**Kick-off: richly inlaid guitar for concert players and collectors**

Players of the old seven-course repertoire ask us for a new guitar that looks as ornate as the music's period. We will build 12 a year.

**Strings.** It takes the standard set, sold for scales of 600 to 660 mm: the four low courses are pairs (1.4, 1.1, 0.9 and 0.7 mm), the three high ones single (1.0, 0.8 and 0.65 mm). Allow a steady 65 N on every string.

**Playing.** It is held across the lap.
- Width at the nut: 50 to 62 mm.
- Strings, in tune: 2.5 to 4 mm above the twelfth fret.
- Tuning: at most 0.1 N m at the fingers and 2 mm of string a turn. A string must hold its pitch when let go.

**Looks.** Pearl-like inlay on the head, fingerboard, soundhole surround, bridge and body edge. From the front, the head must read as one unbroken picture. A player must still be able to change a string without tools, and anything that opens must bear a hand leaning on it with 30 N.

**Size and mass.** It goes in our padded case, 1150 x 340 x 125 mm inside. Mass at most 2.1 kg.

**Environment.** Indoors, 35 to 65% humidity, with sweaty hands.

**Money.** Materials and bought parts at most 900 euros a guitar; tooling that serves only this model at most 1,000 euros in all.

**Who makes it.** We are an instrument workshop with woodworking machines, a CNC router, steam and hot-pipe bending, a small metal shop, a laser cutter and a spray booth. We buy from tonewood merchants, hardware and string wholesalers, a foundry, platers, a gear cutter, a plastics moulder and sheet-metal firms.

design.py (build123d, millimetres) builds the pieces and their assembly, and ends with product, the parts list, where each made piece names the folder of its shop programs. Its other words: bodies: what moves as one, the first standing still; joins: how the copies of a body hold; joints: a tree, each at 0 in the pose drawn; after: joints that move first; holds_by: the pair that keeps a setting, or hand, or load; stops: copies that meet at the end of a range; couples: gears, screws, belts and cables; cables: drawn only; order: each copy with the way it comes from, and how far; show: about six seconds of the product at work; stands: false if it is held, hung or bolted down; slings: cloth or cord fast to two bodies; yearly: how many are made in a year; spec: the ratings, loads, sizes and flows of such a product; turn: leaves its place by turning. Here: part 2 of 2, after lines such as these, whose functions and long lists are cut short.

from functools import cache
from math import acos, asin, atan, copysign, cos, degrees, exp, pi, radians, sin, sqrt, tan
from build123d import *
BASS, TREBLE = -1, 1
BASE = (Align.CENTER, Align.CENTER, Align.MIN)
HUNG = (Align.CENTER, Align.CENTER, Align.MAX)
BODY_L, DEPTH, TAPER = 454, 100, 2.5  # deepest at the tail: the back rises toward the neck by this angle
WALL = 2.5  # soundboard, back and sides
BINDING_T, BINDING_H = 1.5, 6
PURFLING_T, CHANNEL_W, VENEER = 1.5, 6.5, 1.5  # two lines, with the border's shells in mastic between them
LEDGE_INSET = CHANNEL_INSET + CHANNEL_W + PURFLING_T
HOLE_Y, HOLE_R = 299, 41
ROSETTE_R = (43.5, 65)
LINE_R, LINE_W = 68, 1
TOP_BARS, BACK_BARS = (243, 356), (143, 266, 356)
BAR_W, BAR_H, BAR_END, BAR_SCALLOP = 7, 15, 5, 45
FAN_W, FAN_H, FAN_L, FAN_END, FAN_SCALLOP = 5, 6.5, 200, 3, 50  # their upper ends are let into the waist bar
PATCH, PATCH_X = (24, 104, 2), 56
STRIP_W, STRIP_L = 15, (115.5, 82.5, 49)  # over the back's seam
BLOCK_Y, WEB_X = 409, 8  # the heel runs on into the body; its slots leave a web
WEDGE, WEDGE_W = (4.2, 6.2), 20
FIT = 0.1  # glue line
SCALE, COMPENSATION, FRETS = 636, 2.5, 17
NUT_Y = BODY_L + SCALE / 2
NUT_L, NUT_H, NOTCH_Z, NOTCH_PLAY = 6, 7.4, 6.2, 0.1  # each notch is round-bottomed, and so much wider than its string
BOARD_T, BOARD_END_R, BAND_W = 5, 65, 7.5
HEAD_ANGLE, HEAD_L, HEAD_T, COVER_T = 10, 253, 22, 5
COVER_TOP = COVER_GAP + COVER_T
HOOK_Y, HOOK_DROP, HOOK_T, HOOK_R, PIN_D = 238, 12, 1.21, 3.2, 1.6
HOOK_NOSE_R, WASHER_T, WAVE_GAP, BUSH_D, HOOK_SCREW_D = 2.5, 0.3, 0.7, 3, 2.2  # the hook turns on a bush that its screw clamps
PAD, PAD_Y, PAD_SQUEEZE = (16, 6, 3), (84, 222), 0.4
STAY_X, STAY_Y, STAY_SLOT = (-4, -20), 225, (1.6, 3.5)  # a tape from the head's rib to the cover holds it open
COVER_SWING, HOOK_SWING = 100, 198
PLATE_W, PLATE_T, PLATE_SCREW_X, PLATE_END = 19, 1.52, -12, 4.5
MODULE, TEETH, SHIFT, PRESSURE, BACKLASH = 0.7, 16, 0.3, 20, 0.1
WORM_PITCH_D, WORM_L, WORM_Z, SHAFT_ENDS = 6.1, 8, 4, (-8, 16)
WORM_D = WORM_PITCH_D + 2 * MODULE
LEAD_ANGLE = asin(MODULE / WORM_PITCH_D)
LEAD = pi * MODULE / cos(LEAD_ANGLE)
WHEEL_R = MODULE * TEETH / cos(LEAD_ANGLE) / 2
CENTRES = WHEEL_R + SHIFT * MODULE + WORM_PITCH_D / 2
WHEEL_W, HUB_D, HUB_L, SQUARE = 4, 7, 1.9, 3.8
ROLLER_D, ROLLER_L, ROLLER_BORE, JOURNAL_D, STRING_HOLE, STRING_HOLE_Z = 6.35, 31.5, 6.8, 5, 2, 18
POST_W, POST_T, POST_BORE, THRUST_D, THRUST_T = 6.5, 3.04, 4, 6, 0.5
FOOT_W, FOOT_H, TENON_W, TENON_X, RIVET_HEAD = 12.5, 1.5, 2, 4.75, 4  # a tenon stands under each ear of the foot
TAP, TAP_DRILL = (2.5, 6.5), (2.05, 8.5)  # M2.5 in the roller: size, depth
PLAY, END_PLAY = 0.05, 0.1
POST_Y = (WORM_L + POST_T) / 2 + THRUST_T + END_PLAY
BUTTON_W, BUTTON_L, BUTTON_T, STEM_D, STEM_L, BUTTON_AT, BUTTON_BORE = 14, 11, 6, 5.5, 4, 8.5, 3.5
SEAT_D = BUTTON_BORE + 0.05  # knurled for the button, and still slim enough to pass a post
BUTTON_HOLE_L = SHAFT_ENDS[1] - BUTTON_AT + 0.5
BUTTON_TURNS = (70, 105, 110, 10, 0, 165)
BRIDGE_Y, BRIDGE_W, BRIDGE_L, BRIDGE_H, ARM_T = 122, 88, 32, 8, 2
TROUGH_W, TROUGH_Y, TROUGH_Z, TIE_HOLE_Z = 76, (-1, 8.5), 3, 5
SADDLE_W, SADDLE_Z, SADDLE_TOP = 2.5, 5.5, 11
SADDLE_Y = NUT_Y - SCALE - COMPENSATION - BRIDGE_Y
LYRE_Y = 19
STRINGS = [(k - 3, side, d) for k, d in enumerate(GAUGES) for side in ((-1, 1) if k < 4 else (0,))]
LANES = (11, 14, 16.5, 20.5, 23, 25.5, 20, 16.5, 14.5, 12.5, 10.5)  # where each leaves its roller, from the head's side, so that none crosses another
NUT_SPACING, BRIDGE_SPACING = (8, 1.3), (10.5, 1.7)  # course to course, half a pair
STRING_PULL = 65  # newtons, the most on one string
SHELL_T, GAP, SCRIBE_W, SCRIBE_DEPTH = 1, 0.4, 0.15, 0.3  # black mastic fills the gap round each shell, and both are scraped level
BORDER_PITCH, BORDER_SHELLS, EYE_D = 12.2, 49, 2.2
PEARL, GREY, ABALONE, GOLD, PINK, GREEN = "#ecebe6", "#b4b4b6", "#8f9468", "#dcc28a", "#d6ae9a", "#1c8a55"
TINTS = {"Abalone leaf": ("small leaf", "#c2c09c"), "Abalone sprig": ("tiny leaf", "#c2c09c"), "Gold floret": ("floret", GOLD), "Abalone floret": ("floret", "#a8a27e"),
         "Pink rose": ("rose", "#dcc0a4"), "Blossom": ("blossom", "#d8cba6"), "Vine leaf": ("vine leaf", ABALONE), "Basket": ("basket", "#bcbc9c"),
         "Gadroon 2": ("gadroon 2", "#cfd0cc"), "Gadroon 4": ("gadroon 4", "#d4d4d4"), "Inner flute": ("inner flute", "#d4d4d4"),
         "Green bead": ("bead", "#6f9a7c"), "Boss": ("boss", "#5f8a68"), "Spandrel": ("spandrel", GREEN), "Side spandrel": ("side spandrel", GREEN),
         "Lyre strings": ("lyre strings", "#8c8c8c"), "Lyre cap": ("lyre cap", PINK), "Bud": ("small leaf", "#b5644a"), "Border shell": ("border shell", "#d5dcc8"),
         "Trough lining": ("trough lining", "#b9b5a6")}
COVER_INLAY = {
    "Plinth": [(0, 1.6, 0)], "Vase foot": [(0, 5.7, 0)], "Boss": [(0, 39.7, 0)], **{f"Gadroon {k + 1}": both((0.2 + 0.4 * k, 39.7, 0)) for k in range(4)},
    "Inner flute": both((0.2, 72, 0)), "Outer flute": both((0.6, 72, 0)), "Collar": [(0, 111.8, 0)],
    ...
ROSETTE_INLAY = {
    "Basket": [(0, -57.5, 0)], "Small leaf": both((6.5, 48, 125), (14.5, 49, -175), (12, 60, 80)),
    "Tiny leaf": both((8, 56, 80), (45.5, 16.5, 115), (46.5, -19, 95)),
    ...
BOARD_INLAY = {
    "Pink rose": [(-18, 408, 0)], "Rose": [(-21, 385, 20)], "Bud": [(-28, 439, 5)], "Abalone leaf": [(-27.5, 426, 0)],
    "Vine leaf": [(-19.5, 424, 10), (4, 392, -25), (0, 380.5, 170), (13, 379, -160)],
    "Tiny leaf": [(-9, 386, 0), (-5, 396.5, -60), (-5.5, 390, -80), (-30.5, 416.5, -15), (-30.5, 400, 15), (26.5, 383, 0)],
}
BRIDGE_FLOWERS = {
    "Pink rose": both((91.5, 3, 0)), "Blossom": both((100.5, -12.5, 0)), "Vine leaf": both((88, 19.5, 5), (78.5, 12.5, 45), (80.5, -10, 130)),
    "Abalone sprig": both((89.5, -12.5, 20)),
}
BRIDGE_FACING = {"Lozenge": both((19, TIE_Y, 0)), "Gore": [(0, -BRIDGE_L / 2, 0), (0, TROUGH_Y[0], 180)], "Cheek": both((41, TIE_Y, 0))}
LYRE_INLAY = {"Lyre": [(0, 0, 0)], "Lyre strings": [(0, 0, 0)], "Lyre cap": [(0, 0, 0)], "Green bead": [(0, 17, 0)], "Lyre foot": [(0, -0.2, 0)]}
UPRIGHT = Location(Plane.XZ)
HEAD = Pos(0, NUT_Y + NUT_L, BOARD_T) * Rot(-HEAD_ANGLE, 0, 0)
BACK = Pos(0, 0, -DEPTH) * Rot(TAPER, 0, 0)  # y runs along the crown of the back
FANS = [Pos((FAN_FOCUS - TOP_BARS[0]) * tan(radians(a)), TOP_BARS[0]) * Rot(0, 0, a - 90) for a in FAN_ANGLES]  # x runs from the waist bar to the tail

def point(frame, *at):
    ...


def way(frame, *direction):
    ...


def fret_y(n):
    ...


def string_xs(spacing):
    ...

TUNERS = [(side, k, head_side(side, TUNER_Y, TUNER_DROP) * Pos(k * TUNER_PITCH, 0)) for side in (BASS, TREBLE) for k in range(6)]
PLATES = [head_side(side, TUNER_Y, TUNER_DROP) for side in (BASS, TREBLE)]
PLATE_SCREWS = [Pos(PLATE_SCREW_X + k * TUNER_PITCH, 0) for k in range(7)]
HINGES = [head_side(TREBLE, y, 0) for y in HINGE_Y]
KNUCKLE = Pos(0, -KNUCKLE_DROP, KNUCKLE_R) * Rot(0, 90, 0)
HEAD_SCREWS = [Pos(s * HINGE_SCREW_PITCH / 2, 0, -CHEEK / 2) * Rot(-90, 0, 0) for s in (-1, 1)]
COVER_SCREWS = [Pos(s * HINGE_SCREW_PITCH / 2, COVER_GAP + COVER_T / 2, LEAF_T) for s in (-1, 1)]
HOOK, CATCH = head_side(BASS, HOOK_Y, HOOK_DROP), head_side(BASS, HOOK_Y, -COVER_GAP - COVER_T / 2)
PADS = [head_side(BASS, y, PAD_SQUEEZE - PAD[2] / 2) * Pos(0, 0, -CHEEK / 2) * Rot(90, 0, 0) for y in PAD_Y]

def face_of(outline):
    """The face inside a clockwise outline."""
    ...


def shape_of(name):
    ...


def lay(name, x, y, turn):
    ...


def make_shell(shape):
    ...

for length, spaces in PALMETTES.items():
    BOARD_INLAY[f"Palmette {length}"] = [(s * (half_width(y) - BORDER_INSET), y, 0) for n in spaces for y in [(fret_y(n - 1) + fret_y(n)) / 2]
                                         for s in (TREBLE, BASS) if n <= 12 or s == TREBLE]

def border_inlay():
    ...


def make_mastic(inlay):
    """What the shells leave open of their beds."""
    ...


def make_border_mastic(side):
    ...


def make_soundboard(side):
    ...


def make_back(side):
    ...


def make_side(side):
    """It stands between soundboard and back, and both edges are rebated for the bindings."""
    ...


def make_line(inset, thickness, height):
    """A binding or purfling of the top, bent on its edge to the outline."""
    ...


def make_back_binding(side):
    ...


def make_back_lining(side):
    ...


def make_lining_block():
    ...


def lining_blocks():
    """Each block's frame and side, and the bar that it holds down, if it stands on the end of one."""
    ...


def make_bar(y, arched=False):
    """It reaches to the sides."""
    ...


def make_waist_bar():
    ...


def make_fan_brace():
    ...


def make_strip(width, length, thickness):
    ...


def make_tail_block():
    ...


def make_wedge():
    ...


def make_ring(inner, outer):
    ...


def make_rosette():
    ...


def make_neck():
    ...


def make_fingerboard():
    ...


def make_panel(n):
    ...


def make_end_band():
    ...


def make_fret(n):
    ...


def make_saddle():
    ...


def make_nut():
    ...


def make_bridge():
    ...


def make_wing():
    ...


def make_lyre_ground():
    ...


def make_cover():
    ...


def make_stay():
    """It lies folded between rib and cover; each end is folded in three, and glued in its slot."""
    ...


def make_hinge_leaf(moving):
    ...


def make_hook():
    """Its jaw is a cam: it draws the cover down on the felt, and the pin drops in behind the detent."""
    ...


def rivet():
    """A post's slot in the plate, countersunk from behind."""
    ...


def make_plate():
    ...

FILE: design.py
def make_post(tenon=0):
    """Stands on y = 0. Its tenons are peened with the ears on a slotted anvil, so that no force goes through the eye."""
    with BuildPart() as post:
        with BuildSketch():
            add(face_of([(-POST_W / 2, WORM_Z, POST_W / 2), (POST_W / 2, WORM_Z, 0), (POST_W / 2, 0, 0), (-POST_W / 2, 0, 0)]))
            Rectangle(FOOT_W, FOOT_H, align=(Align.CENTER, Align.MIN))
            if tenon:
                with Locations((-TENON_X, 0), (TENON_X, 0)):
                    Rectangle(TENON_W, tenon, align=(Align.CENTER, Align.MAX))
            with Locations((0, WORM_Z)):
                Circle(POST_BORE / 2, mode=Mode.SUBTRACT)
        extrude(amount=POST_T / 2, both=True)
        if not tenon:
            add([Pos(s * TENON_X, -PLATE_T) * Rot(-90, 0, 0) * rivet() for s in (-1, 1)])
    return post.part


def make_worm():
    root, flank = WORM_PITCH_D / 2 - 1.25 * MODULE, tan(radians(PRESSURE))
    with BuildPart() as groove:
        with BuildSketch(Plane.XZ):
            Polygon(*[(r, s * (LEAD / 4 + (r - WORM_PITCH_D / 2) * flank)) for r, s in ((root, -1), (WORM_D / 2 + FIT, -1), (WORM_D / 2 + FIT, 1), (root, 1))], align=None)
        sweep(path=Edge.make_helix(LEAD, LEAD, root), is_frenet=True)
    with BuildPart() as worm:
        Cylinder(WORM_D / 2, WORM_L)
        for k in range(-3, 3):
            add(Pos(0, 0, k * LEAD) * groove.part, mode=Mode.SUBTRACT)
        with Locations((0, 0, SHAFT_ENDS[0])):
            Cylinder((POST_BORE - PLAY) / 2, BUTTON_AT - SHAFT_ENDS[0], align=BASE)
            Cylinder(SEAT_D / 2, SHAFT_ENDS[1] - SHAFT_ENDS[0], align=BASE)
        chamfer([worm.edges().filter_by(GeomType.CIRCLE).sort_by(Axis.Z)[k] for k in (0, -1)], 0.3)
    return worm.part


def make_wheel():
    pressure = atan(tan(radians(PRESSURE)) / cos(LEAD_ANGLE))
    base, tip, root = WHEEL_R * cos(pressure), WHEEL_R + (1 + SHIFT) * MODULE, WHEEL_R - (1.25 - SHIFT) * MODULE
    at_base = (pi / 2 + 2 * SHIFT * tan(radians(PRESSURE)) - BACKLASH / MODULE) / TEETH + tan(pressure) - pressure
    flank = [(r, at_base - tan(acos(base / r)) + acos(base / r)) for r in (base, (base + tip) / 2, tip)]
    with BuildSketch() as teeth:
        with BuildLine():
            for k in range(TEETH):
                a, b = ([Vector(r, 0).rotate(Axis.Z, degrees(2 * pi * k / TEETH + s * t)) for r, t in [(root, at_base), *flank]] for s in (-1, 1))
                Line(a[0], a[1]), ThreePointArc(a[1:]), RadiusArc(a[3], b[3], -tip), ThreePointArc(b[1:]), Line(b[1], b[0])
                RadiusArc(b[0], a[0].rotate(Axis.Z, 360 / TEETH), -root)
        make_face()
    twist = degrees(WHEEL_W * tan(LEAD_ANGLE) / WHEEL_R)
    with BuildPart() as wheel:
        for s in (-1, 1):
            add(Pos(0, 0, s * WHEEL_W / 2) * Rot(0, 0, s * twist / 2) * teeth.face())
        loft(ruled=True)
        with Locations((0, 0, -WHEEL_W / 2)):
            Cylinder(HUB_D / 2, HUB_L, align=HUNG)
        Box(SQUARE, SQUARE, 3 * WHEEL_W, mode=Mode.SUBTRACT)
    return wheel.part


ROLLER_SEAT = PLATE_T + WORM_Z - WHEEL_W / 2 - HUB_L
ROLLER_TOP = PLATE_T + WORM_Z + WHEEL_W / 2 - 0.3


def make_roller():
    with BuildPart() as roller:
        Cylinder((JOURNAL_D - PLAY) / 2, ROLLER_TOP, align=BASE)
        with BuildSketch(Plane.XY.offset(ROLLER_SEAT)):
            Circle(ROLLER_D)
            Rectangle(SQUARE - PLAY, SQUARE - PLAY, mode=Mode.SUBTRACT)
        extrude(amount=ROLLER_TOP, mode=Mode.SUBTRACT)
        Cylinder(ROLLER_D / 2, ROLLER_L, align=HUNG)
        with Locations((0, 0, ROLLER_TOP)):
            for size, depth in (TAP_DRILL, TAP):
                Hole(size / 2, depth)
        with Locations(Location((0, 0, -STRING_HOLE_Z), (90, 0, 0))):
            Hole(STRING_HOLE / 2)
    return roller.part


BUTTON_LENS = [(-BUTTON_W / 2 - 1, 0, BUTTON_T / 2), (BUTTON_W / 2 + 1, 0, BUTTON_T / 2)]
BUTTON_PROFILE = [(0, STEM_L + BUTTON_L, 0), (1.5, STEM_L + BUTTON_L, 1.6), (BUTTON_W / 2, STEM_L + BUTTON_L / 2, 1.1), (STEM_D / 2, STEM_L, 0), (STEM_D / 2, 0, 0), (0, 0, 0)]


def make_button():
    with BuildPart() as button:
        revolve(Plane.XZ * face_of(BUTTON_PROFILE), Axis.Z)
        extrude(face_of(BUTTON_LENS), STEM_L + BUTTON_L, dir=(0, 0, 1), mode=Mode.INTERSECT)
        with Locations(Rot(180, 0, 0)):
            Hole(BUTTON_BORE / 2, BUTTON_HOLE_L)
    return button.part


# ---- Standard parts
def make_screw(d, length, head_d, head_h, sunk):
    head = [(0, 0), (head_d / 2, 0), (d / 2, -head_h)] if sunk else [(0, head_h), (head_d * 0.3, head_h), (head_d / 2, head_h * 0.45), (head_d / 2, 0), (d / 2, 0)]
    tip = [(d / 2, 1.2 * d - length), (0.1, -length)] if sunk else [(d / 2, -length)]
    with BuildPart() as screw:
        with BuildSketch(Plane.XZ):
            Polygon(*head, *tip, (0, -length), align=None)
        revolve(axis=Axis.Z)
        with Locations((0, 0, 0 if sunk else head_h)):
            Box(d / 4, head_d, head_h / 3, align=HUNG, mode=Mode.SUBTRACT)
    return screw.part


def make_pin():
    with BuildPart() as pin:
        with BuildSketch(Plane.XZ):
            add(face_of([(0, 1, 0.3), (1.5, 0, 0), (PIN_D / 2, 0, 0), (PIN_D / 2, -8.5, 0), (0, -10, 0)]))
        revolve(axis=Axis.Z)
    return pin.part


def make_washer(bore, outside, height):
    with BuildPart() as washer:
        Cylinder(outside / 2, height, align=BASE)
        Hole(bore / 2)
    return washer.part


def make_thrust_washer():
    return make_washer(POST_BORE + FIT, THRUST_D, THRUST_T)


def make_bush():
    return make_washer(HOOK_SCREW_D, BUSH_D - PLAY, HOOK_T + WAVE_GAP)


# ---- Places
ON_HEAD = UPRIGHT * HEAD
ON_BRIDGE = UPRIGHT * Pos(0, BRIDGE_Y)
ON_BOARD = UPRIGHT * Pos(0, 0, BOARD_T)
TURNED_OVER = Rot(0, 180, 0)
ON_BACK = UPRIGHT * BACK * Pos(0, 0, WALL) * TURNED_OVER
UNDER_TOP = UPRIGHT * Pos(0, 0, -WALL)
BLOCKS = lining_blocks()
WORMS = [ON_HEAD * at * Location(Plane((CENTRES, 0, PLATE_T + WORM_Z), (-1, 0, 0), (0, -side, 0))) for side, _, at in TUNERS]
ROLLERS = [ON_HEAD * at for _, _, at in TUNERS]

# Each field of inlay: the copy that it is glued to, its frame, and its shells
FIELDS = [("Cover-1", ON_HEAD * Pos(0, 0, COVER_TOP - SHELL_T / 2), COVER_INLAY), ("Rosette-1", UPRIGHT * Pos(0, HOLE_Y, -SHELL_T / 2), ROSETTE_INLAY),
          ("Fingerboard-1", ON_BOARD * Pos(0, 0, -SHELL_T / 2), BOARD_INLAY), ("Bridge-1", ON_BRIDGE * Pos(0, 0, ARM_T + SHELL_T / 2), BRIDGE_FLOWERS),
          ("Bridge-1", ON_BRIDGE * Pos(0, 0, BRIDGE_H + SHELL_T / 2), BRIDGE_FACING), ("Lyre ground-1", UPRIGHT * Pos(0, LYRE_Y, 1.5 * SHELL_T), LYRE_INLAY),
          ("Bridge-1", ON_BRIDGE * Pos(0, sum(TROUGH_Y) / 2, TROUGH_Z + SHELL_T / 2), {"Trough lining": [(0, 0, 0)]}),
          *[(host, UPRIGHT * Pos(0, 0, -SHELL_T / 2), {"Border shell": border_inlay()["Border shell"][k::2]}) for k, host in enumerate(("Treble mastic-1", "Bass mastic-1"))]]
SHELLS = {}
for host, frame, inlay in FIELDS:
    for name, spots in inlay.items():
        SHELLS.setdefault(name, []).extend((host, frame * lay(name, *spot)) for spot in spots)


def inlaid(name):
    return [at * make_shell(shape_of(name)) for _, at in SHELLS[name]]


def either_side(at, part):
    return [at * part, at * TURNED_OVER * part]


if __name__ == "__main__":
    on_edge = lambda y: Pos(0, y) * Rot(-90, 0, 0)
    fan, patch, strip, block, wedge = make_fan_brace(), make_strip(*PATCH), make_strip(STRIP_W, STRIP_L[0], PATCH[2]), make_lining_block(), make_wedge()
    plate, post, worm, wheel, roller, button, wing = make_plate(), make_post(), make_worm(), make_wheel(), make_roller(), make_button(), make_wing()
    head_leaf, cover_leaf, thrust_washer = make_hinge_leaf(False), make_hinge_leaf(True), make_thrust_washer()
    plate_screw, hinge_screw, wheel_screw = make_screw(2, 8, 4, 1, True), make_screw(1.6, 8, 3.2, 0.8, True), make_screw(2.5, 5, 5, 2.1, False)
    assembly = Compound(children=[
        UPRIGHT * make_soundboard(BASS),  # Bass soundboard-1
        UPRIGHT * make_soundboard(TREBLE),  # Treble soundboard-1
        UPRIGHT * make_back(BASS),  # Bass back-1
        UPRIGHT * make_back(TREBLE),  # Treble back-1
        UPRIGHT * make_side(BASS),  # Bass side-1
        UPRIGHT * make_side(TREBLE),  # Treble side-1
        *either_side(UPRIGHT * Pos(0, 0, -BINDING_H / 2), make_line(0, BINDING_T, BINDING_H)),  # Binding
        UPRIGHT * make_back_binding(BASS),  # Bass back binding-1
        UPRIGHT * make_back_binding(TREBLE),  # Treble back binding-1
        *[UNDER_TOP * at * block for at, _, _ in BLOCKS],  # Lining block
        UPRIGHT * make_back_lining(BASS),  # Bass back lining-1
        UPRIGHT * make_back_lining(TREBLE),  # Treble back lining-1
        UNDER_TOP * on_edge(TOP_BARS[1]) * make_bar(TOP_BARS[1]),  # Upper bar-1
        UNDER_TOP * on_edge(TOP_BARS[0]) * make_waist_bar(),  # Waist bar-1
        ON_BACK * on_edge(BACK_BARS[2]) * make_bar(BACK_BARS[2], True),  # Upper back bar-1
        ON_BACK * on_edge(BACK_BARS[1]) * make_bar(BACK_BARS[1], True),  # Waist back bar-1
        ON_BACK * on_edge(BACK_BARS[0]) * make_bar(BACK_BARS[0], True),  # Lower bar-1
        *[UNDER_TOP * at * Pos(FAN_L / 2, 0) * Rot(-90, 0, 0) * fan for at in FANS],  # Fan brace
        *[UNDER_TOP * Pos(s * PATCH_X, sum(TOP_BARS) / 2, -PATCH[2] / 2) * patch for s in (BASS, TREBLE)],  # Soundhole patch
        *[ON_BACK * Pos(0, y - (BACK_BARS[1] - BACK_BARS[0]) / 2, -PATCH[2] / 2) * strip for y in BACK_BARS[:2]],  # Seam strip
        ON_BACK * Pos(0, sum(BACK_BARS[1:]) / 2, -PATCH[2] / 2) * make_strip(STRIP_W, STRIP_L[1], PATCH[2]),  # Middle seam strip-1
        ON_BACK * Pos(0, (BACK_BARS[2] + BAR_W / 2 + BLOCK_Y) / 2, -PATCH[2] / 2) * make_strip(STRIP_W, STRIP_L[2], PATCH[2]),  # Short seam strip-1
        UNDER_TOP * make_tail_block(),  # Tail block-1
        *[UPRIGHT * Location(Plane.YZ.offset(s * (WEB_X + WEDGE_W / 2))) * Pos(BODY_L - WALL, 0) * wedge for s in (BASS, TREBLE)],  # Wedge
        *either_side(UPRIGHT * Pos(0, 0, -VENEER / 2), make_line(BINDING_T, PURFLING_T, VENEER)),  # Outer purfling
        *either_side(UPRIGHT * Pos(0, 0, -VENEER / 2), make_line(LEDGE_INSET - PURFLING_T, PURFLING_T, VENEER)),  # Inner purfling
        UPRIGHT * make_border_mastic(BASS),  # Bass mastic-1
        UPRIGHT * make_border_mastic(TREBLE),  # Treble mastic-1
        UPRIGHT * Pos(0, HOLE_Y) * make_mastic(ROSETTE_INLAY),  # Rosette mastic-1
        ON_BOARD * make_mastic(BOARD_INLAY),  # Fingerboard mastic-1
        ON_HEAD * Pos(0, 0, COVER_TOP) * make_mastic(COVER_INLAY),  # Cover mastic-1
        UPRIGHT * Pos(0, HOLE_Y) * make_rosette(),  # Rosette-1
        UPRIGHT * Pos(0, HOLE_Y) * make_ring(HOLE_R, ROSETTE_R[0] - GAP),  # Soundhole ring-1
        UPRIGHT * Pos(0, HOLE_Y) * make_ring(LINE_R - LINE_W / 2, LINE_R + LINE_W / 2),  # Rosette line-1
        UPRIGHT * make_neck(),  # Neck-1
        ON_BOARD * make_fingerboard(),  # Fingerboard-1
        UPRIGHT * Pos(0, NUT_Y) * make_nut(),  # Nut-1
        ON_BOARD * Pos(0, HOLE_Y) * make_end_band(),  # End band-1
        ON_BOARD * Pos(0, fret_y(1)) * make_fret(1),  # Fret 1-1
        ON_BOARD * Pos(0, fret_y(2)) * make_fret(2),  # Fret 2-1
        ON_BOARD * Pos(0, fret_y(3)) * make_fret(3),  # Fret 3-1
        ON_BOARD * Pos(0, fret_y(4)) * make_fret(4),  # Fret 4-1
        ON_BOARD * Pos(0, fret_y(5)) * make_fret(5),  # Fret 5-1
        ON_BOARD * Pos(0, fret_y(6)) * make_fret(6),  # Fret 6-1
        ON_BOARD * Pos(0, fret_y(7)) * make_fret(7),  # Fret 7-1
        ON_BOARD * Pos(0, fret_y(8)) * make_fret(8),  # Fret 8-1
        ON_BOARD * Pos(0, fret_y(9)) * make_fret(9),  # Fret 9-1
        ON_BOARD * Pos(0, fret_y(10)) * make_fret(10),  # Fret 10-1
        ON_BOARD * Pos(0, fret_y(11)) * make_fret(11),  # Fret 11-1
        ON_BOARD * Pos(0, fret_y(12)) * make_fret(12),  # Fret 12-1
        ON_BOARD * Pos(0, fret_y(13)) * make_fret(13),  # Fret 13-1
        ON_BOARD * Pos(0, fret_y(14)) * make_fret(14),  # Fret 14-1
        ON_BOARD * Pos(0, fret_y(15)) * make_fret(15),  # Fret 15-1
        ON_BOARD * Pos(0, fret_y(16)) * make_fret(16),  # Fret 16-1
        ON_BOARD * Pos(0, fret_y(17)) * make_fret(17),  # Fret 17-1
        ON_BOARD * Pos(0, fret_y(1)) * make_panel(1),  # Panel 1-1
        ON_BOARD * Pos(0, fret_y(2)) * make_panel(2),  # Panel 2-1
        ON_BOARD * Pos(0, fret_y(3)) * make_panel(3),  # Panel 3-1
        ON_BOARD * Pos(0, fret_y(4)) * make_panel(4),  # Panel 4-1
        ON_BOARD * Pos(0, fret_y(5)) * make_panel(5),  # Panel 5-1
        ON_BOARD * Pos(0, fret_y(6)) * make_panel(6),  # Panel 6-1
        ON_BOARD * Pos(0, fret_y(7)) * make_panel(7),  # Panel 7-1
        ON_BOARD * Pos(0, fret_y(8)) * make_panel(8),  # Panel 8-1
        ON_BOARD * Pos(0, fret_y(9)) * make_panel(9),  # Panel 9-1
        ON_BOARD * Pos(0, fret_y(10)) * make_panel(10),  # Panel 10-1
        ON_BOARD * Pos(0, fret_y(11)) * make_panel(11),  # Panel 11-1
        ON_BOARD * Pos(0, fret_y(12)) * make_panel(12),  # Panel 12-1
        ON_BOARD * Pos(0, fret_y(13)) * make_panel(13),  # Panel 13-1
        ON_BOARD * Pos(0, fret_y(14)) * make_panel(14),  # Panel 14-1
        ON_BOARD * Pos(0, fret_y(15)) * make_panel(15),  # Panel 15-1
        ON_BOARD * Pos(0, fret_y(16)) * make_panel(16),  # Panel 16-1
        ON_BRIDGE * make_bridge(),  # Bridge-1
        ON_BRIDGE * Pos(0, SADDLE_Y, SADDLE_TOP) * make_saddle(),  # Saddle-1
        *[ON_BRIDGE * Rot(0, 0, a) * Pos(BRIDGE_W / 2, 0, ARM_T) * wing for a in (0, 180)],  # Bridge wing
        ON_BRIDGE * Pos(0, BRIDGE_L / 2 + SHELL_T / 2, (BRIDGE_H + SHELL_T) / 2) * Rot(90, 0, 0) * make_shell("apron"),  # Apron-1
        UPRIGHT * Pos(0, LYRE_Y) * make_lyre_ground(),  # Lyre ground-1
        ON_HEAD * make_cover(),  # Cover-1
        *[ON_HEAD * at * make_strip(*PAD) for at in PADS],  # Felt pad
        ON_HEAD * Pos(0, STAY_Y) * make_stay(),  # Stay-1
        *[ON_HEAD * at * head_leaf for at in HINGES],  # Head leaf
        *[ON_HEAD * at * cover_leaf for at in HINGES],  # Cover leaf
        *[ON_HEAD * at * screw * hinge_screw for screws in (HEAD_SCREWS, COVER_SCREWS) for at in HINGES for screw in screws],  # Hinge screw
        ON_HEAD * HOOK * make_washer(HOOK_SCREW_D, 5, WASHER_T),  # Hook washer-1
        ON_HEAD * HOOK * Pos(0, 0, WASHER_T) * make_bush(),  # Hook bush-1
        ON_HEAD * HOOK * Pos(0, 0, WASHER_T) * make_hook(),  # Hook-1
        ON_HEAD * HOOK * Pos(0, 0, WASHER_T + HOOK_T) * make_washer(3.2, 7, 0.5),  # Wave washer-1
        ON_HEAD * HOOK * Pos(0, 0, WASHER_T + HOOK_T + WAVE_GAP) * make_screw(HOOK_SCREW_D, 9.5, 4.2, 1.8, False),  # Hook screw-1
        ON_HEAD * CATCH * Pos(0, 0, WASHER_T + HOOK_T + WAVE_GAP) * make_pin(),  # Catch pin-1
        *[ON_HEAD * at * plate for at in PLATES],  # Tuner plate
        *[ON_HEAD * at * screw * Pos(0, 0, PLATE_T) * plate_screw for at in PLATES for screw in PLATE_SCREWS],  # Plate screw
        *[at * Pos(CENTRES, s * POST_Y, PLATE_T) * Rot(90, 0, 0) * post for at in ROLLERS for s in (-1, 1)],  # Post
        *[at * worm for at in WORMS],  # Worm
        *[at * Pos(CENTRES, 0, PLATE_T + WORM_Z) * Rot(-90 * s, 0, 0) * Pos(0, 0, WORM_L / 2 + END_PLAY) * thrust_washer for at in ROLLERS for s in (-1, 1)],  # Thrust washer
        *[at * Pos(0, 0, BUTTON_AT) * Rot(0, 0, turn) * button for at, turn in zip(WORMS, 2 * BUTTON_TURNS)],  # Button
        *[at * roller for at in ROLLERS],  # Roller
        *[at * Pos(0, 0, PLATE_T + WORM_Z) * wheel for at in ROLLERS],  # Wheel
        *[at * Pos(0, 0, PLATE_T + WORM_Z + WHEEL_W / 2) * wheel_screw for at in ROLLERS],  # Wheel screw
        *inlaid("Vase foot"),  # Vase foot
        *inlaid("Boss"),  # Boss
        *inlaid("Plinth"),  # Plinth
        *inlaid("Gadroon 1"),  # Gadroon 1
        *inlaid("Gadroon 2"),  # Gadroon 2
        *inlaid("Gadroon 3"),  # Gadroon 3
        *inlaid("Gadroon 4"),  # Gadroon 4
        *inlaid("Inner flute"),  # Inner flute
        *inlaid("Outer flute"),  # Outer flute
        *inlaid("Collar"),  # Collar
        *inlaid("Bead"),  # Bead
        *inlaid("Spandrel"),  # Spandrel
        *inlaid("Side spandrel"),  # Side spandrel
        *inlaid("Vase handle"),  # Vase handle
        *inlaid("Vase scroll"),  # Vase scroll
        *inlaid("Green bead"),  # Green bead
        *inlaid("Rose"),  # Rose
        *inlaid("Rose petal"),  # Rose petal
        *inlaid("Blossom"),  # Blossom
        *inlaid("Vine leaf"),  # Vine leaf
        *inlaid("Tulip"),  # Tulip
        *inlaid("Long leaf"),  # Long leaf
        *inlaid("Leaf"),  # Leaf
        *inlaid("Small leaf"),  # Small leaf
        *inlaid("Tiny leaf"),  # Tiny leaf
        *inlaid("Basket"),  # Basket
        *inlaid("Abalone leaf"),  # Abalone leaf
        *inlaid("Abalone sprig"),  # Abalone sprig
        *inlaid("Floret"),  # Floret
        *inlaid("Gold floret"),  # Gold floret
        *inlaid("Abalone floret"),  # Abalone floret
        *inlaid("Pink rose"),  # Pink rose
        *inlaid("Bud"),  # Bud
        *inlaid("Palmette 29"),  # Palmette 29
        *inlaid("Palmette 24"),  # Palmette 24
        *inlaid("Palmette 19"),  # Palmette 19
        *inlaid("Palmette 16"),  # Palmette 16
        *inlaid("Palmette 12"),  # Palmette 12
        *inlaid("Lozenge"),  # Lozenge
        *inlaid("Gore"),  # Gore
        *inlaid("Cheek"),  # Cheek
        *inlaid("Trough lining"),  # Trough lining
        *inlaid("Lyre"),  # Lyre
        *inlaid("Lyre strings"),  # Lyre strings
        *inlaid("Lyre cap"),  # Lyre cap
        *inlaid("Lyre foot"),  # Lyre foot
        *inlaid("Border shell"),  # Border shell
    ])


# ---- The product
def copies(name, count):
    return [f"{name}-{n + 1}" for n in range(count)]


def made(name, material, finish, folder=None):
    return {name: {"folder": (folder or name).lower().replace(" ", "_"), "material": material, "finish": finish}}


def glued(piece, *hosts):
    return [[piece, host, "glue"] for host in hosts]


def put(pieces, direction, travel=30):
    return {"put": [pieces] if isinstance(pieces, str) else pieces, "from": direction, "travel": travel}


def poured(*pieces):
    return [{"put": [piece], "in_place": "poured"} for piece in pieces]


def shells_on(host):
    """The copies that lie in a host, kind by kind."""
    return [kind for name, spots in SHELLS.items() if (kind := [f"{name}-{n + 1}" for n, (on, _) in enumerate(spots) if on == host])]


def string(n, tuner):
    """Hitched round the tie block, over saddle and nut, round its roller and into the cross hole."""
    at_bridge, at_nut, d = string_xs(BRIDGE_SPACING)[n], string_xs(NUT_SPACING)[n], STRINGS[n][2]
    side, roller, over = TUNERS[tuner][0], ROLLERS[tuner], (ROLLER_D + d) / 2
    tie, back, front = BRIDGE_H + SHELL_T + d / 2, -BRIDGE_L / 2 - d, TROUGH_Y[0] + 1
    hitch = [(front + 1, TIE_HOLE_Z + 1), (front, tie), (back, tie), (back, TIE_HOLE_Z), (front, TIE_HOLE_Z), (SADDLE_Y, SADDLE_TOP + d / 2)]
    run = [Vector(point(ON_BRIDGE, at_bridge, y, z)) for y, z in hitch]
    run += [Vector(point(UPRIGHT * Pos(at_nut, NUT_Y, NOTCH_Z) * Rot(-HEAD_ANGLE, 0, 0), 0, y, d / 2)) for y in (0, NUT_L)]
    run.append(Vector(point(roller, 0, side * over, -LANES[n])))
    through = []
    for a, b in zip(run, run[1:]):
        along = (b - a).normalized()
        through += [["guitar", list(a + along * d / 2), list(along)], ["guitar", list(b - along * d / 2), list(along)]]
    for k in range(1, 9):
        turn = roller * Rot(0, 0, -side * 90 * k)
        through.append(["guitar", point(turn, 0, side * over, (LANES[n] - STRING_HOLE_Z) * k / 8 - LANES[n]), way(turn, 1, 0, 0)])
    through.append(["guitar", point(roller, 0, 0, -STRING_HOLE_Z), way(roller, 0, -side, 0)])
    return {"d": d, "finish": "#c08a50 plastic" if STRINGS[n][1] else "#a08a68 plastic", "through": through}


SPRUCE, EBONY, ROSEWOOD, REDWOOD = "#aa571c varnish", "#151312 varnish", "#2b2422 varnish", "#6a3019 varnish"
FRONT, BEHIND, OFF_HEAD = [0, -1, 0], [0, 1, 0], way(ON_HEAD, 0, 0, 1)
TOPS, BACKS, SIDES, BACK_LININGS, BACK_BINDINGS, BORDERS = ([f"{side} {name}-1" for side in ("Bass", "Treble")] for name in ("soundboard", "back", "side", "back lining", "back binding", "mastic"))
BINDINGS, OUTER_LINES, INNER_LINES = (copies(name, 2)[::-1] for name in ("Binding", "Outer purfling", "Inner purfling"))
RINGS, FAN_BRACES, BLOCK_COPIES = ["Rosette-1", "Soundhole ring-1", "Rosette line-1"], copies("Fan brace", len(FANS)), copies("Lining block", len(BLOCKS))
TOP_BRACES, INLAID = dict(zip(TOP_BARS, ("Waist bar-1", "Upper bar-1"))), ("Rosette", "Fingerboard", "Cover")
BACK_BRACES = ["Upper back bar-1", "Waist back bar-1", "Lower bar-1", *copies("Seam strip", 2), "Middle seam strip-1", "Short seam strip-1"]
FRET_COPIES, PANELS = [f"Fret {n}-1" for n in range(1, FRETS + 1)], [f"Panel {n}-1" for n in range(1, FRETS)]
PANEL_TINTS = ("#dcdad8", "#d2d2d2", "#a9aaa8", "#e2e4dc", "#d0cfcf", "#c8c6ca")
TUNER_NUMBERS = range(1, len(TUNERS) + 1)
OUTWARD = [way(ON_HEAD * at, 0, 0, 1) for at in PLATES]
HEAD_LEAVES, COVER_LEAVES, HINGE_SCREWS = copies("Head leaf", len(HINGES)), copies("Cover leaf", len(HINGES)), copies("Hinge screw", 4 * len(HINGES))
IN_HEAD, IN_COVER = HINGE_SCREWS[:2 * len(HINGES)], HINGE_SCREWS[2 * len(HINGES):]
HINGE_OUT, HINGE_AXIS = OUTWARD[1], way(ON_HEAD * HINGES[0], 1, 0, 0)

def tuner_strip(k):
    """The steps that build one side's tuners and screw them to the head."""
    numbers, out = TUNER_NUMBERS[6 * k:6 * k + 6], OUTWARD[k]
    inward, rear = [-v for v in out], way(WORMS[6 * k], 0, 0, 1)
    steps = [{"put": [f"Tuner plate-{k + 1}"]}]
    for n in numbers:
        steps += [{"group": f"worm {n}", "steps": [{"put": [f"Worm-{n}"]}, *[put(f"{name}-{2 * n - (s < 0)}", way(ROLLERS[n - 1], 0, s, 0)) for name in ("Thrust washer", "Post") for s in (-1, 1)]]},
                  put(f"@worm {n}", out)]
    steps += [put([f"{name}-{n}" for n in numbers], direction, travel) for name, direction, travel in
              (("Button", rear, 20), ("Wheel", way(ROLLERS[6 * k], -1, 0, 0), 3), ("Roller", inward, 20), ("Wheel screw", out, 20))]
    return [{"group": f"tuners {k + 1}", "steps": steps}, put(f"@tuners {k + 1}", out, 50), put(copies("Plate screw", 14)[7 * k:7 * k + 7], out)]


product = {
    "name": "Inlaid seven-course guitar",
    "yearly": 12,
    "pieces": {name: piece for kind in [
        *[made(f"{side} soundboard", "spruce", SPRUCE) for side in ("Bass", "Treble")],
        *[made(name, "spruce", "spruce") for name in ("Upper bar", "Waist bar", "Upper back bar", "Waist back bar", "Lower bar", "Fan brace", "Soundhole patch", "Seam strip", "Middle seam strip", "Short seam strip")],
        *[made(name[:-2], "mahogany", "mahogany") for name in (*BACK_LININGS, "Lining block-1", "Tail block-1", "Wedge-1")],
        *[made(name[:-2], "rosewood", ROSEWOOD) for name in (*BACKS, *SIDES, "Bridge-1", "Lyre ground-1")],
        *[made(name[:-2], "rosewood", REDWOOD) for name in ("Binding-1", *BACK_BINDINGS, *RINGS[1:])],
        *[made(f"{name} purfling", "maple", "#8a3c1c varnish") for name in ("Outer", "Inner")],  # dyed red
        {name[:-2]: {"bought": "casting epoxy resin, tinted dark green", "material": "resin", "finish": "#16281a plastic"} for name in BORDERS},
        {f"{name} mastic": {"bought": "casting epoxy resin, tinted black", "material": "resin", "finish": "#151312 plastic"} for name in INLAID},
        made("Felt pad", "felt", "black felt"), made("Thrust washer", "acetal (POM)", "black plastic"),
        {"Stay": {"bought": "woven cotton tape 10 x 0.5", "material": "fabric", "finish": "black fabric"}},
        *[made(name, "rosewood", EBONY) for name in ("Cover", "Rosette")],
        made("Fingerboard", "rosewood", "#2e1d15 varnish"), made("Neck", "mahogany", REDWOOD),
        made("Nut", "acrylic", "#eedcb4 plastic"),
        made("Saddle", "nickel silver", "nickel"), made("Worm", "free-cutting steel 11SMnPb30", "blackened steel"),
        *[made(name[:-2], "brass C260", "brass") for name in (*FRET_COPIES, "Tuner plate-1", "Post-1", "Hook-1")],
        *[made(name, "brass C360", "brass") for name in ("Roller", "Button", "Hook bush")], made("Wheel", "phosphor bronze", "bronze"),
        *[made(name[:-2], "acetate", f"{PANEL_TINTS[n % 6]} plastic") for n, name in enumerate(PANELS)],
        made("End band", "acetate", f"{GREY} plastic"), made("Bridge wing", "acetate", f"{PEARL} plastic"), made("Apron", "acetate", f"{PEARL} plastic"),
        *[made(name, "acetate", f"{TINTS[name][1] if name in TINTS else PEARL} plastic", shape_of(name)) for name in SHELLS],
        {name: {"bought": "japanned brass box hinge 16 x 14 x 1.2, unequal leaves", "material": "brass C260", "finish": "black paint"} for name in ("Head leaf", "Cover leaf")},
        {name: {"bought": size, "finish": "brass"} for name, size in (("Hinge screw", "WOOD 1.6x8"), ("Plate screw", "WOOD 2x8"), ("Wheel screw", "ISO7045 M2.5x5"),
                                                                    ("Hook screw", "TAPPING 2.2x9.5"), ("Hook washer", "ISO7089 M2"))},
        {"Wave washer": {"bought": "DIN137 M3", "finish": "blackened steel"}},
        {"Catch pin": {"bought": "round-head brass nail 1.6 x 10", "material": "brass C260", "finish": "brass"}},
    ] for name, piece in kind.items()},
    "bodies": {"guitar": ["Neck-1"], "hook": ["Hook-1"],
               "cover": ["Cover-1", "Cover mastic-1", "Catch pin-1", *copies("Felt pad", 2), *COVER_LEAVES, *IN_COVER, *sum(shells_on("Cover-1"), [])],
               **{f"key {n}": [f"Worm-{n}", f"Button-{n}"] for n in TUNER_NUMBERS},
               **{f"roller {n}": [f"Roller-{n}", f"Wheel-{n}", f"Wheel screw-{n}"] for n in TUNER_NUMBERS}},
    "joins": [
        *glued(*TOPS), *glued(*BACKS), *glued("Neck-1", *TOPS, *BACKS, *SIDES, "Nut-1"), *glued("Tail block-1", *TOPS, *BACKS, *SIDES),
        *[join for k in (0, 1) for join in [
            *glued(SIDES[k], TOPS[k], BACKS[k], BINDINGS[k], BACK_BINDINGS[k]), *glued(BACK_LININGS[k], BACKS[k], SIDES[k], *BACK_BRACES[:3]),
            *glued(BINDINGS[k], OUTER_LINES[k]), *glued(f"Wedge-{k + 1}", "Neck-1", SIDES[k]), *glued(BACKS[k], BACK_BINDINGS[k], *BACK_BRACES),
            *glued(TOPS[k], *TOP_BRACES.values(), *RINGS, BINDINGS[k], OUTER_LINES[k], INNER_LINES[k], BORDERS[k], f"Soundhole patch-{k + 1}", *FAN_BRACES[3 * k:3 * k + 4],
                   "Bridge-1", "Fingerboard-1", "Lyre ground-1")]],
        *[join for name, (_, side, bar) in zip(BLOCK_COPIES, BLOCKS) for join in glued(name, SIDES[side > 0], TOP_BRACES.get(bar, TOPS[side > 0]))],
        *glued("Waist bar-1", *FAN_BRACES), *[[f"{name} mastic-1", f"{name}-1", "glue"] for name in INLAID],
        *glued("Fingerboard-1", "Neck-1", "End band-1", *PANELS, *FRET_COPIES),  # the frets are hammered into wet glue, and levelled
        *glued("Bridge-1", "Saddle-1", "Apron-1", *copies("Bridge wing", 2)), *glued("Cover-1", *copies("Felt pad", 2)), *glued("Stay-1", "Neck-1", "Cover-1"),
        *[[f"{name}-{n + 1}", host, "glue"] for name, spots in SHELLS.items() for n, (host, _) in enumerate(spots)],
        *[[post, f"Tuner plate-{n // 12 + 1}", "stake"] for n, post in enumerate(copies("Post", 24))],
        *[[f"Button-{n}", f"Worm-{n}", "press"] for n in TUNER_NUMBERS],  # on the knurl, up to the shoulder
        ["Catch pin-1", "Cover-1", "press"],  # a nail driven into its pilot hole
    ],
    "joints": [
        {"name": "hook", "type": "hinge", "on": "guitar", "moves": "hook", "at": point(ON_HEAD * HOOK, 0, 0, 0), "axis": OUTWARD[0], "range": [0, HOOK_SWING], "holds_by": ["Wave washer-1", "Hook-1"]},
        {"name": "cover", "type": "hinge", "on": "guitar", "moves": "cover", "at": point(ON_HEAD * HINGES[0] * KNUCKLE, 0, 0, 0), "axis": HINGE_AXIS, "range": [0, COVER_SWING],
         "after": {"hook": 90}, "holds_by": ["Hook-1", "Catch pin-1"]},  # the hook holds it shut; unhooked, it is swung by hand
        *[{"name": f"{body} {n}", "type": "hinge", "on": "guitar", "moves": f"{body} {n}", "at": point(at, 0, 0, 0), "axis": way(at, 0, 0, 1)}
          for body, frames in (("key", WORMS), ("roller", ROLLERS)) for n, at in enumerate(frames, 1)],
    ],
    "slings": [["Stay-1", "guitar", "cover"]],  # taut, it holds the open cover clear of the tuners
    "stops": [{"joint": "cover", "at": 0, "between": ["Felt pad-2", "Neck-1"]},
              {"joint": "hook", "at": 0, "between": ["Hook-1", "Catch pin-1"]}, {"joint": "hook", "at": HOOK_SWING, "between": ["Hook-1", "Tuner plate-1"]}],
    "couples": [{"follows": f"roller {n}", "drive": f"key {n}", "ratio": side / TEETH, "between": [f"Wheel-{n}", f"Worm-{n}"]} for n, (side, _, _) in enumerate(TUNERS, 1)],
    "cables": [string(n, tuner) for n, tuner in enumerate((0, 1, 2, 3, 4, 5, 10, 9, 8, 7, 6))],
    "order": [
        {"put": [TOPS[0]]}, put(TOPS[1], [1, 0, 0]), *[put(ring, FRONT) for ring in RINGS], *[put(kind, FRONT) for kind in shells_on("Rosette-1")],
        *poured("Rosette mastic-1"), put([*FAN_BRACES, *copies("Soundhole patch", 2)], BEHIND), put([*TOP_BRACES.values()], BEHIND), put("Neck-1", BEHIND),
        *[put(pieces, BEHIND, 110) for pieces in (*SIDES, copies("Wedge", 2), "Tail block-1", BLOCK_COPIES, BACK_LININGS)],
        {"group": "back", "steps": [{"put": [BACKS[0]]}, put(BACKS[1], [1, 0, 0]), *[put(braces, way(ON_BACK, 0, 0, -1)) for braces in (BACK_BRACES[:3], BACK_BRACES[3:])]]}, put("@back", BEHIND),
        *[put(name, BEHIND) for name in BACK_BINDINGS], *[put(name, FRONT) for name in (*BINDINGS, *OUTER_LINES, *INNER_LINES)], *poured(*BORDERS),
        *[put(pieces, FRONT) for pieces in (copies("Border shell", 2 * BORDER_SHELLS), "Fingerboard-1", PANELS, "End band-1", *shells_on("Fingerboard-1"))], *poured("Fingerboard mastic-1"),
        *[put(pieces, FRONT) for pieces in (FRET_COPIES, "Nut-1", "Bridge-1", [*copies("Bridge wing", 2), "Apron-1"], *shells_on("Bridge-1"), "Saddle-1", "Lyre ground-1", *shells_on("Lyre ground-1"))],
        *tuner_strip(0), *tuner_strip(1),
        *[put(list(hinge), OFF_HEAD) for hinge in zip(HEAD_LEAVES, COVER_LEAVES)], put(IN_HEAD, OFF_HEAD),
        {"group": "cover", "steps": [{"put": ["Cover-1"]}, *[put(kind, OFF_HEAD) for kind in shells_on("Cover-1")], *poured("Cover mastic-1"),
                                     put(copies("Felt pad", 2), way(ON_HEAD, 0, 0, -1)), put("Catch pin-1", OUTWARD[0])]},
        put("Stay-1", OFF_HEAD), put("@cover", OFF_HEAD), put(IN_COVER, HINGE_OUT),
        put("Hook washer-1", OUTWARD[0]), {**put("Hook-1", OUTWARD[0]), "turn": {"at": point(ON_HEAD * HOOK, 0, 0, 0), "axis": OUTWARD[0], "angle": 90}},
        *[put(f"{name}-1", OUTWARD[0]) for name in ("Hook bush", "Wave washer", "Hook screw")],
    ],
    "show": [{"move": {"hook": 90}, "seconds": 0.6}, {"move": {"cover": COVER_SWING}, "seconds": 1.2}, {"move": {f"key {n}": 720 for n in TUNER_NUMBERS}, "seconds": 2.5},
             {"move": {"cover": 0}, "seconds": 1.2}, {"move": {"hook": 0}, "seconds": 0.6}],
    "stands": False,  # it is played in the lap
    "spec": {"size": [303, 111, 1029], "grams": 1900,
             "work": [{"drive": "key 1", "by": "finger", "out": "roller 1", "travel": 360 / TEETH, "newtons": STRING_PULL * (ROLLER_D + STRINGS[0][2]) / 2}],
             "loads": [{"on": "Bridge-1", "newtons": len(STRINGS) * STRING_PULL, "way": [0, 0, 1], "at": point(ON_BRIDGE, 0, SADDLE_Y, SADDLE_TOP)},
                       {"on": "Nut-1", "newtons": len(STRINGS) * STRING_PULL, "way": [0, 0, -1], "at": point(UPRIGHT, 0, NUT_Y, NOTCH_Z)},
                       {"on": "Roller-1", "newtons": STRING_PULL, "way": way(ON_HEAD, 0, -1, 0), "at": point(ROLLERS[0], 0, 0, -STRING_HOLE_Z)},
                       {"joint": "key 1", "newton_metres": 0.1}, {"joint": "cover", "newtons": 30}]},
}
product["pieces"]["Post"]["set"] = True
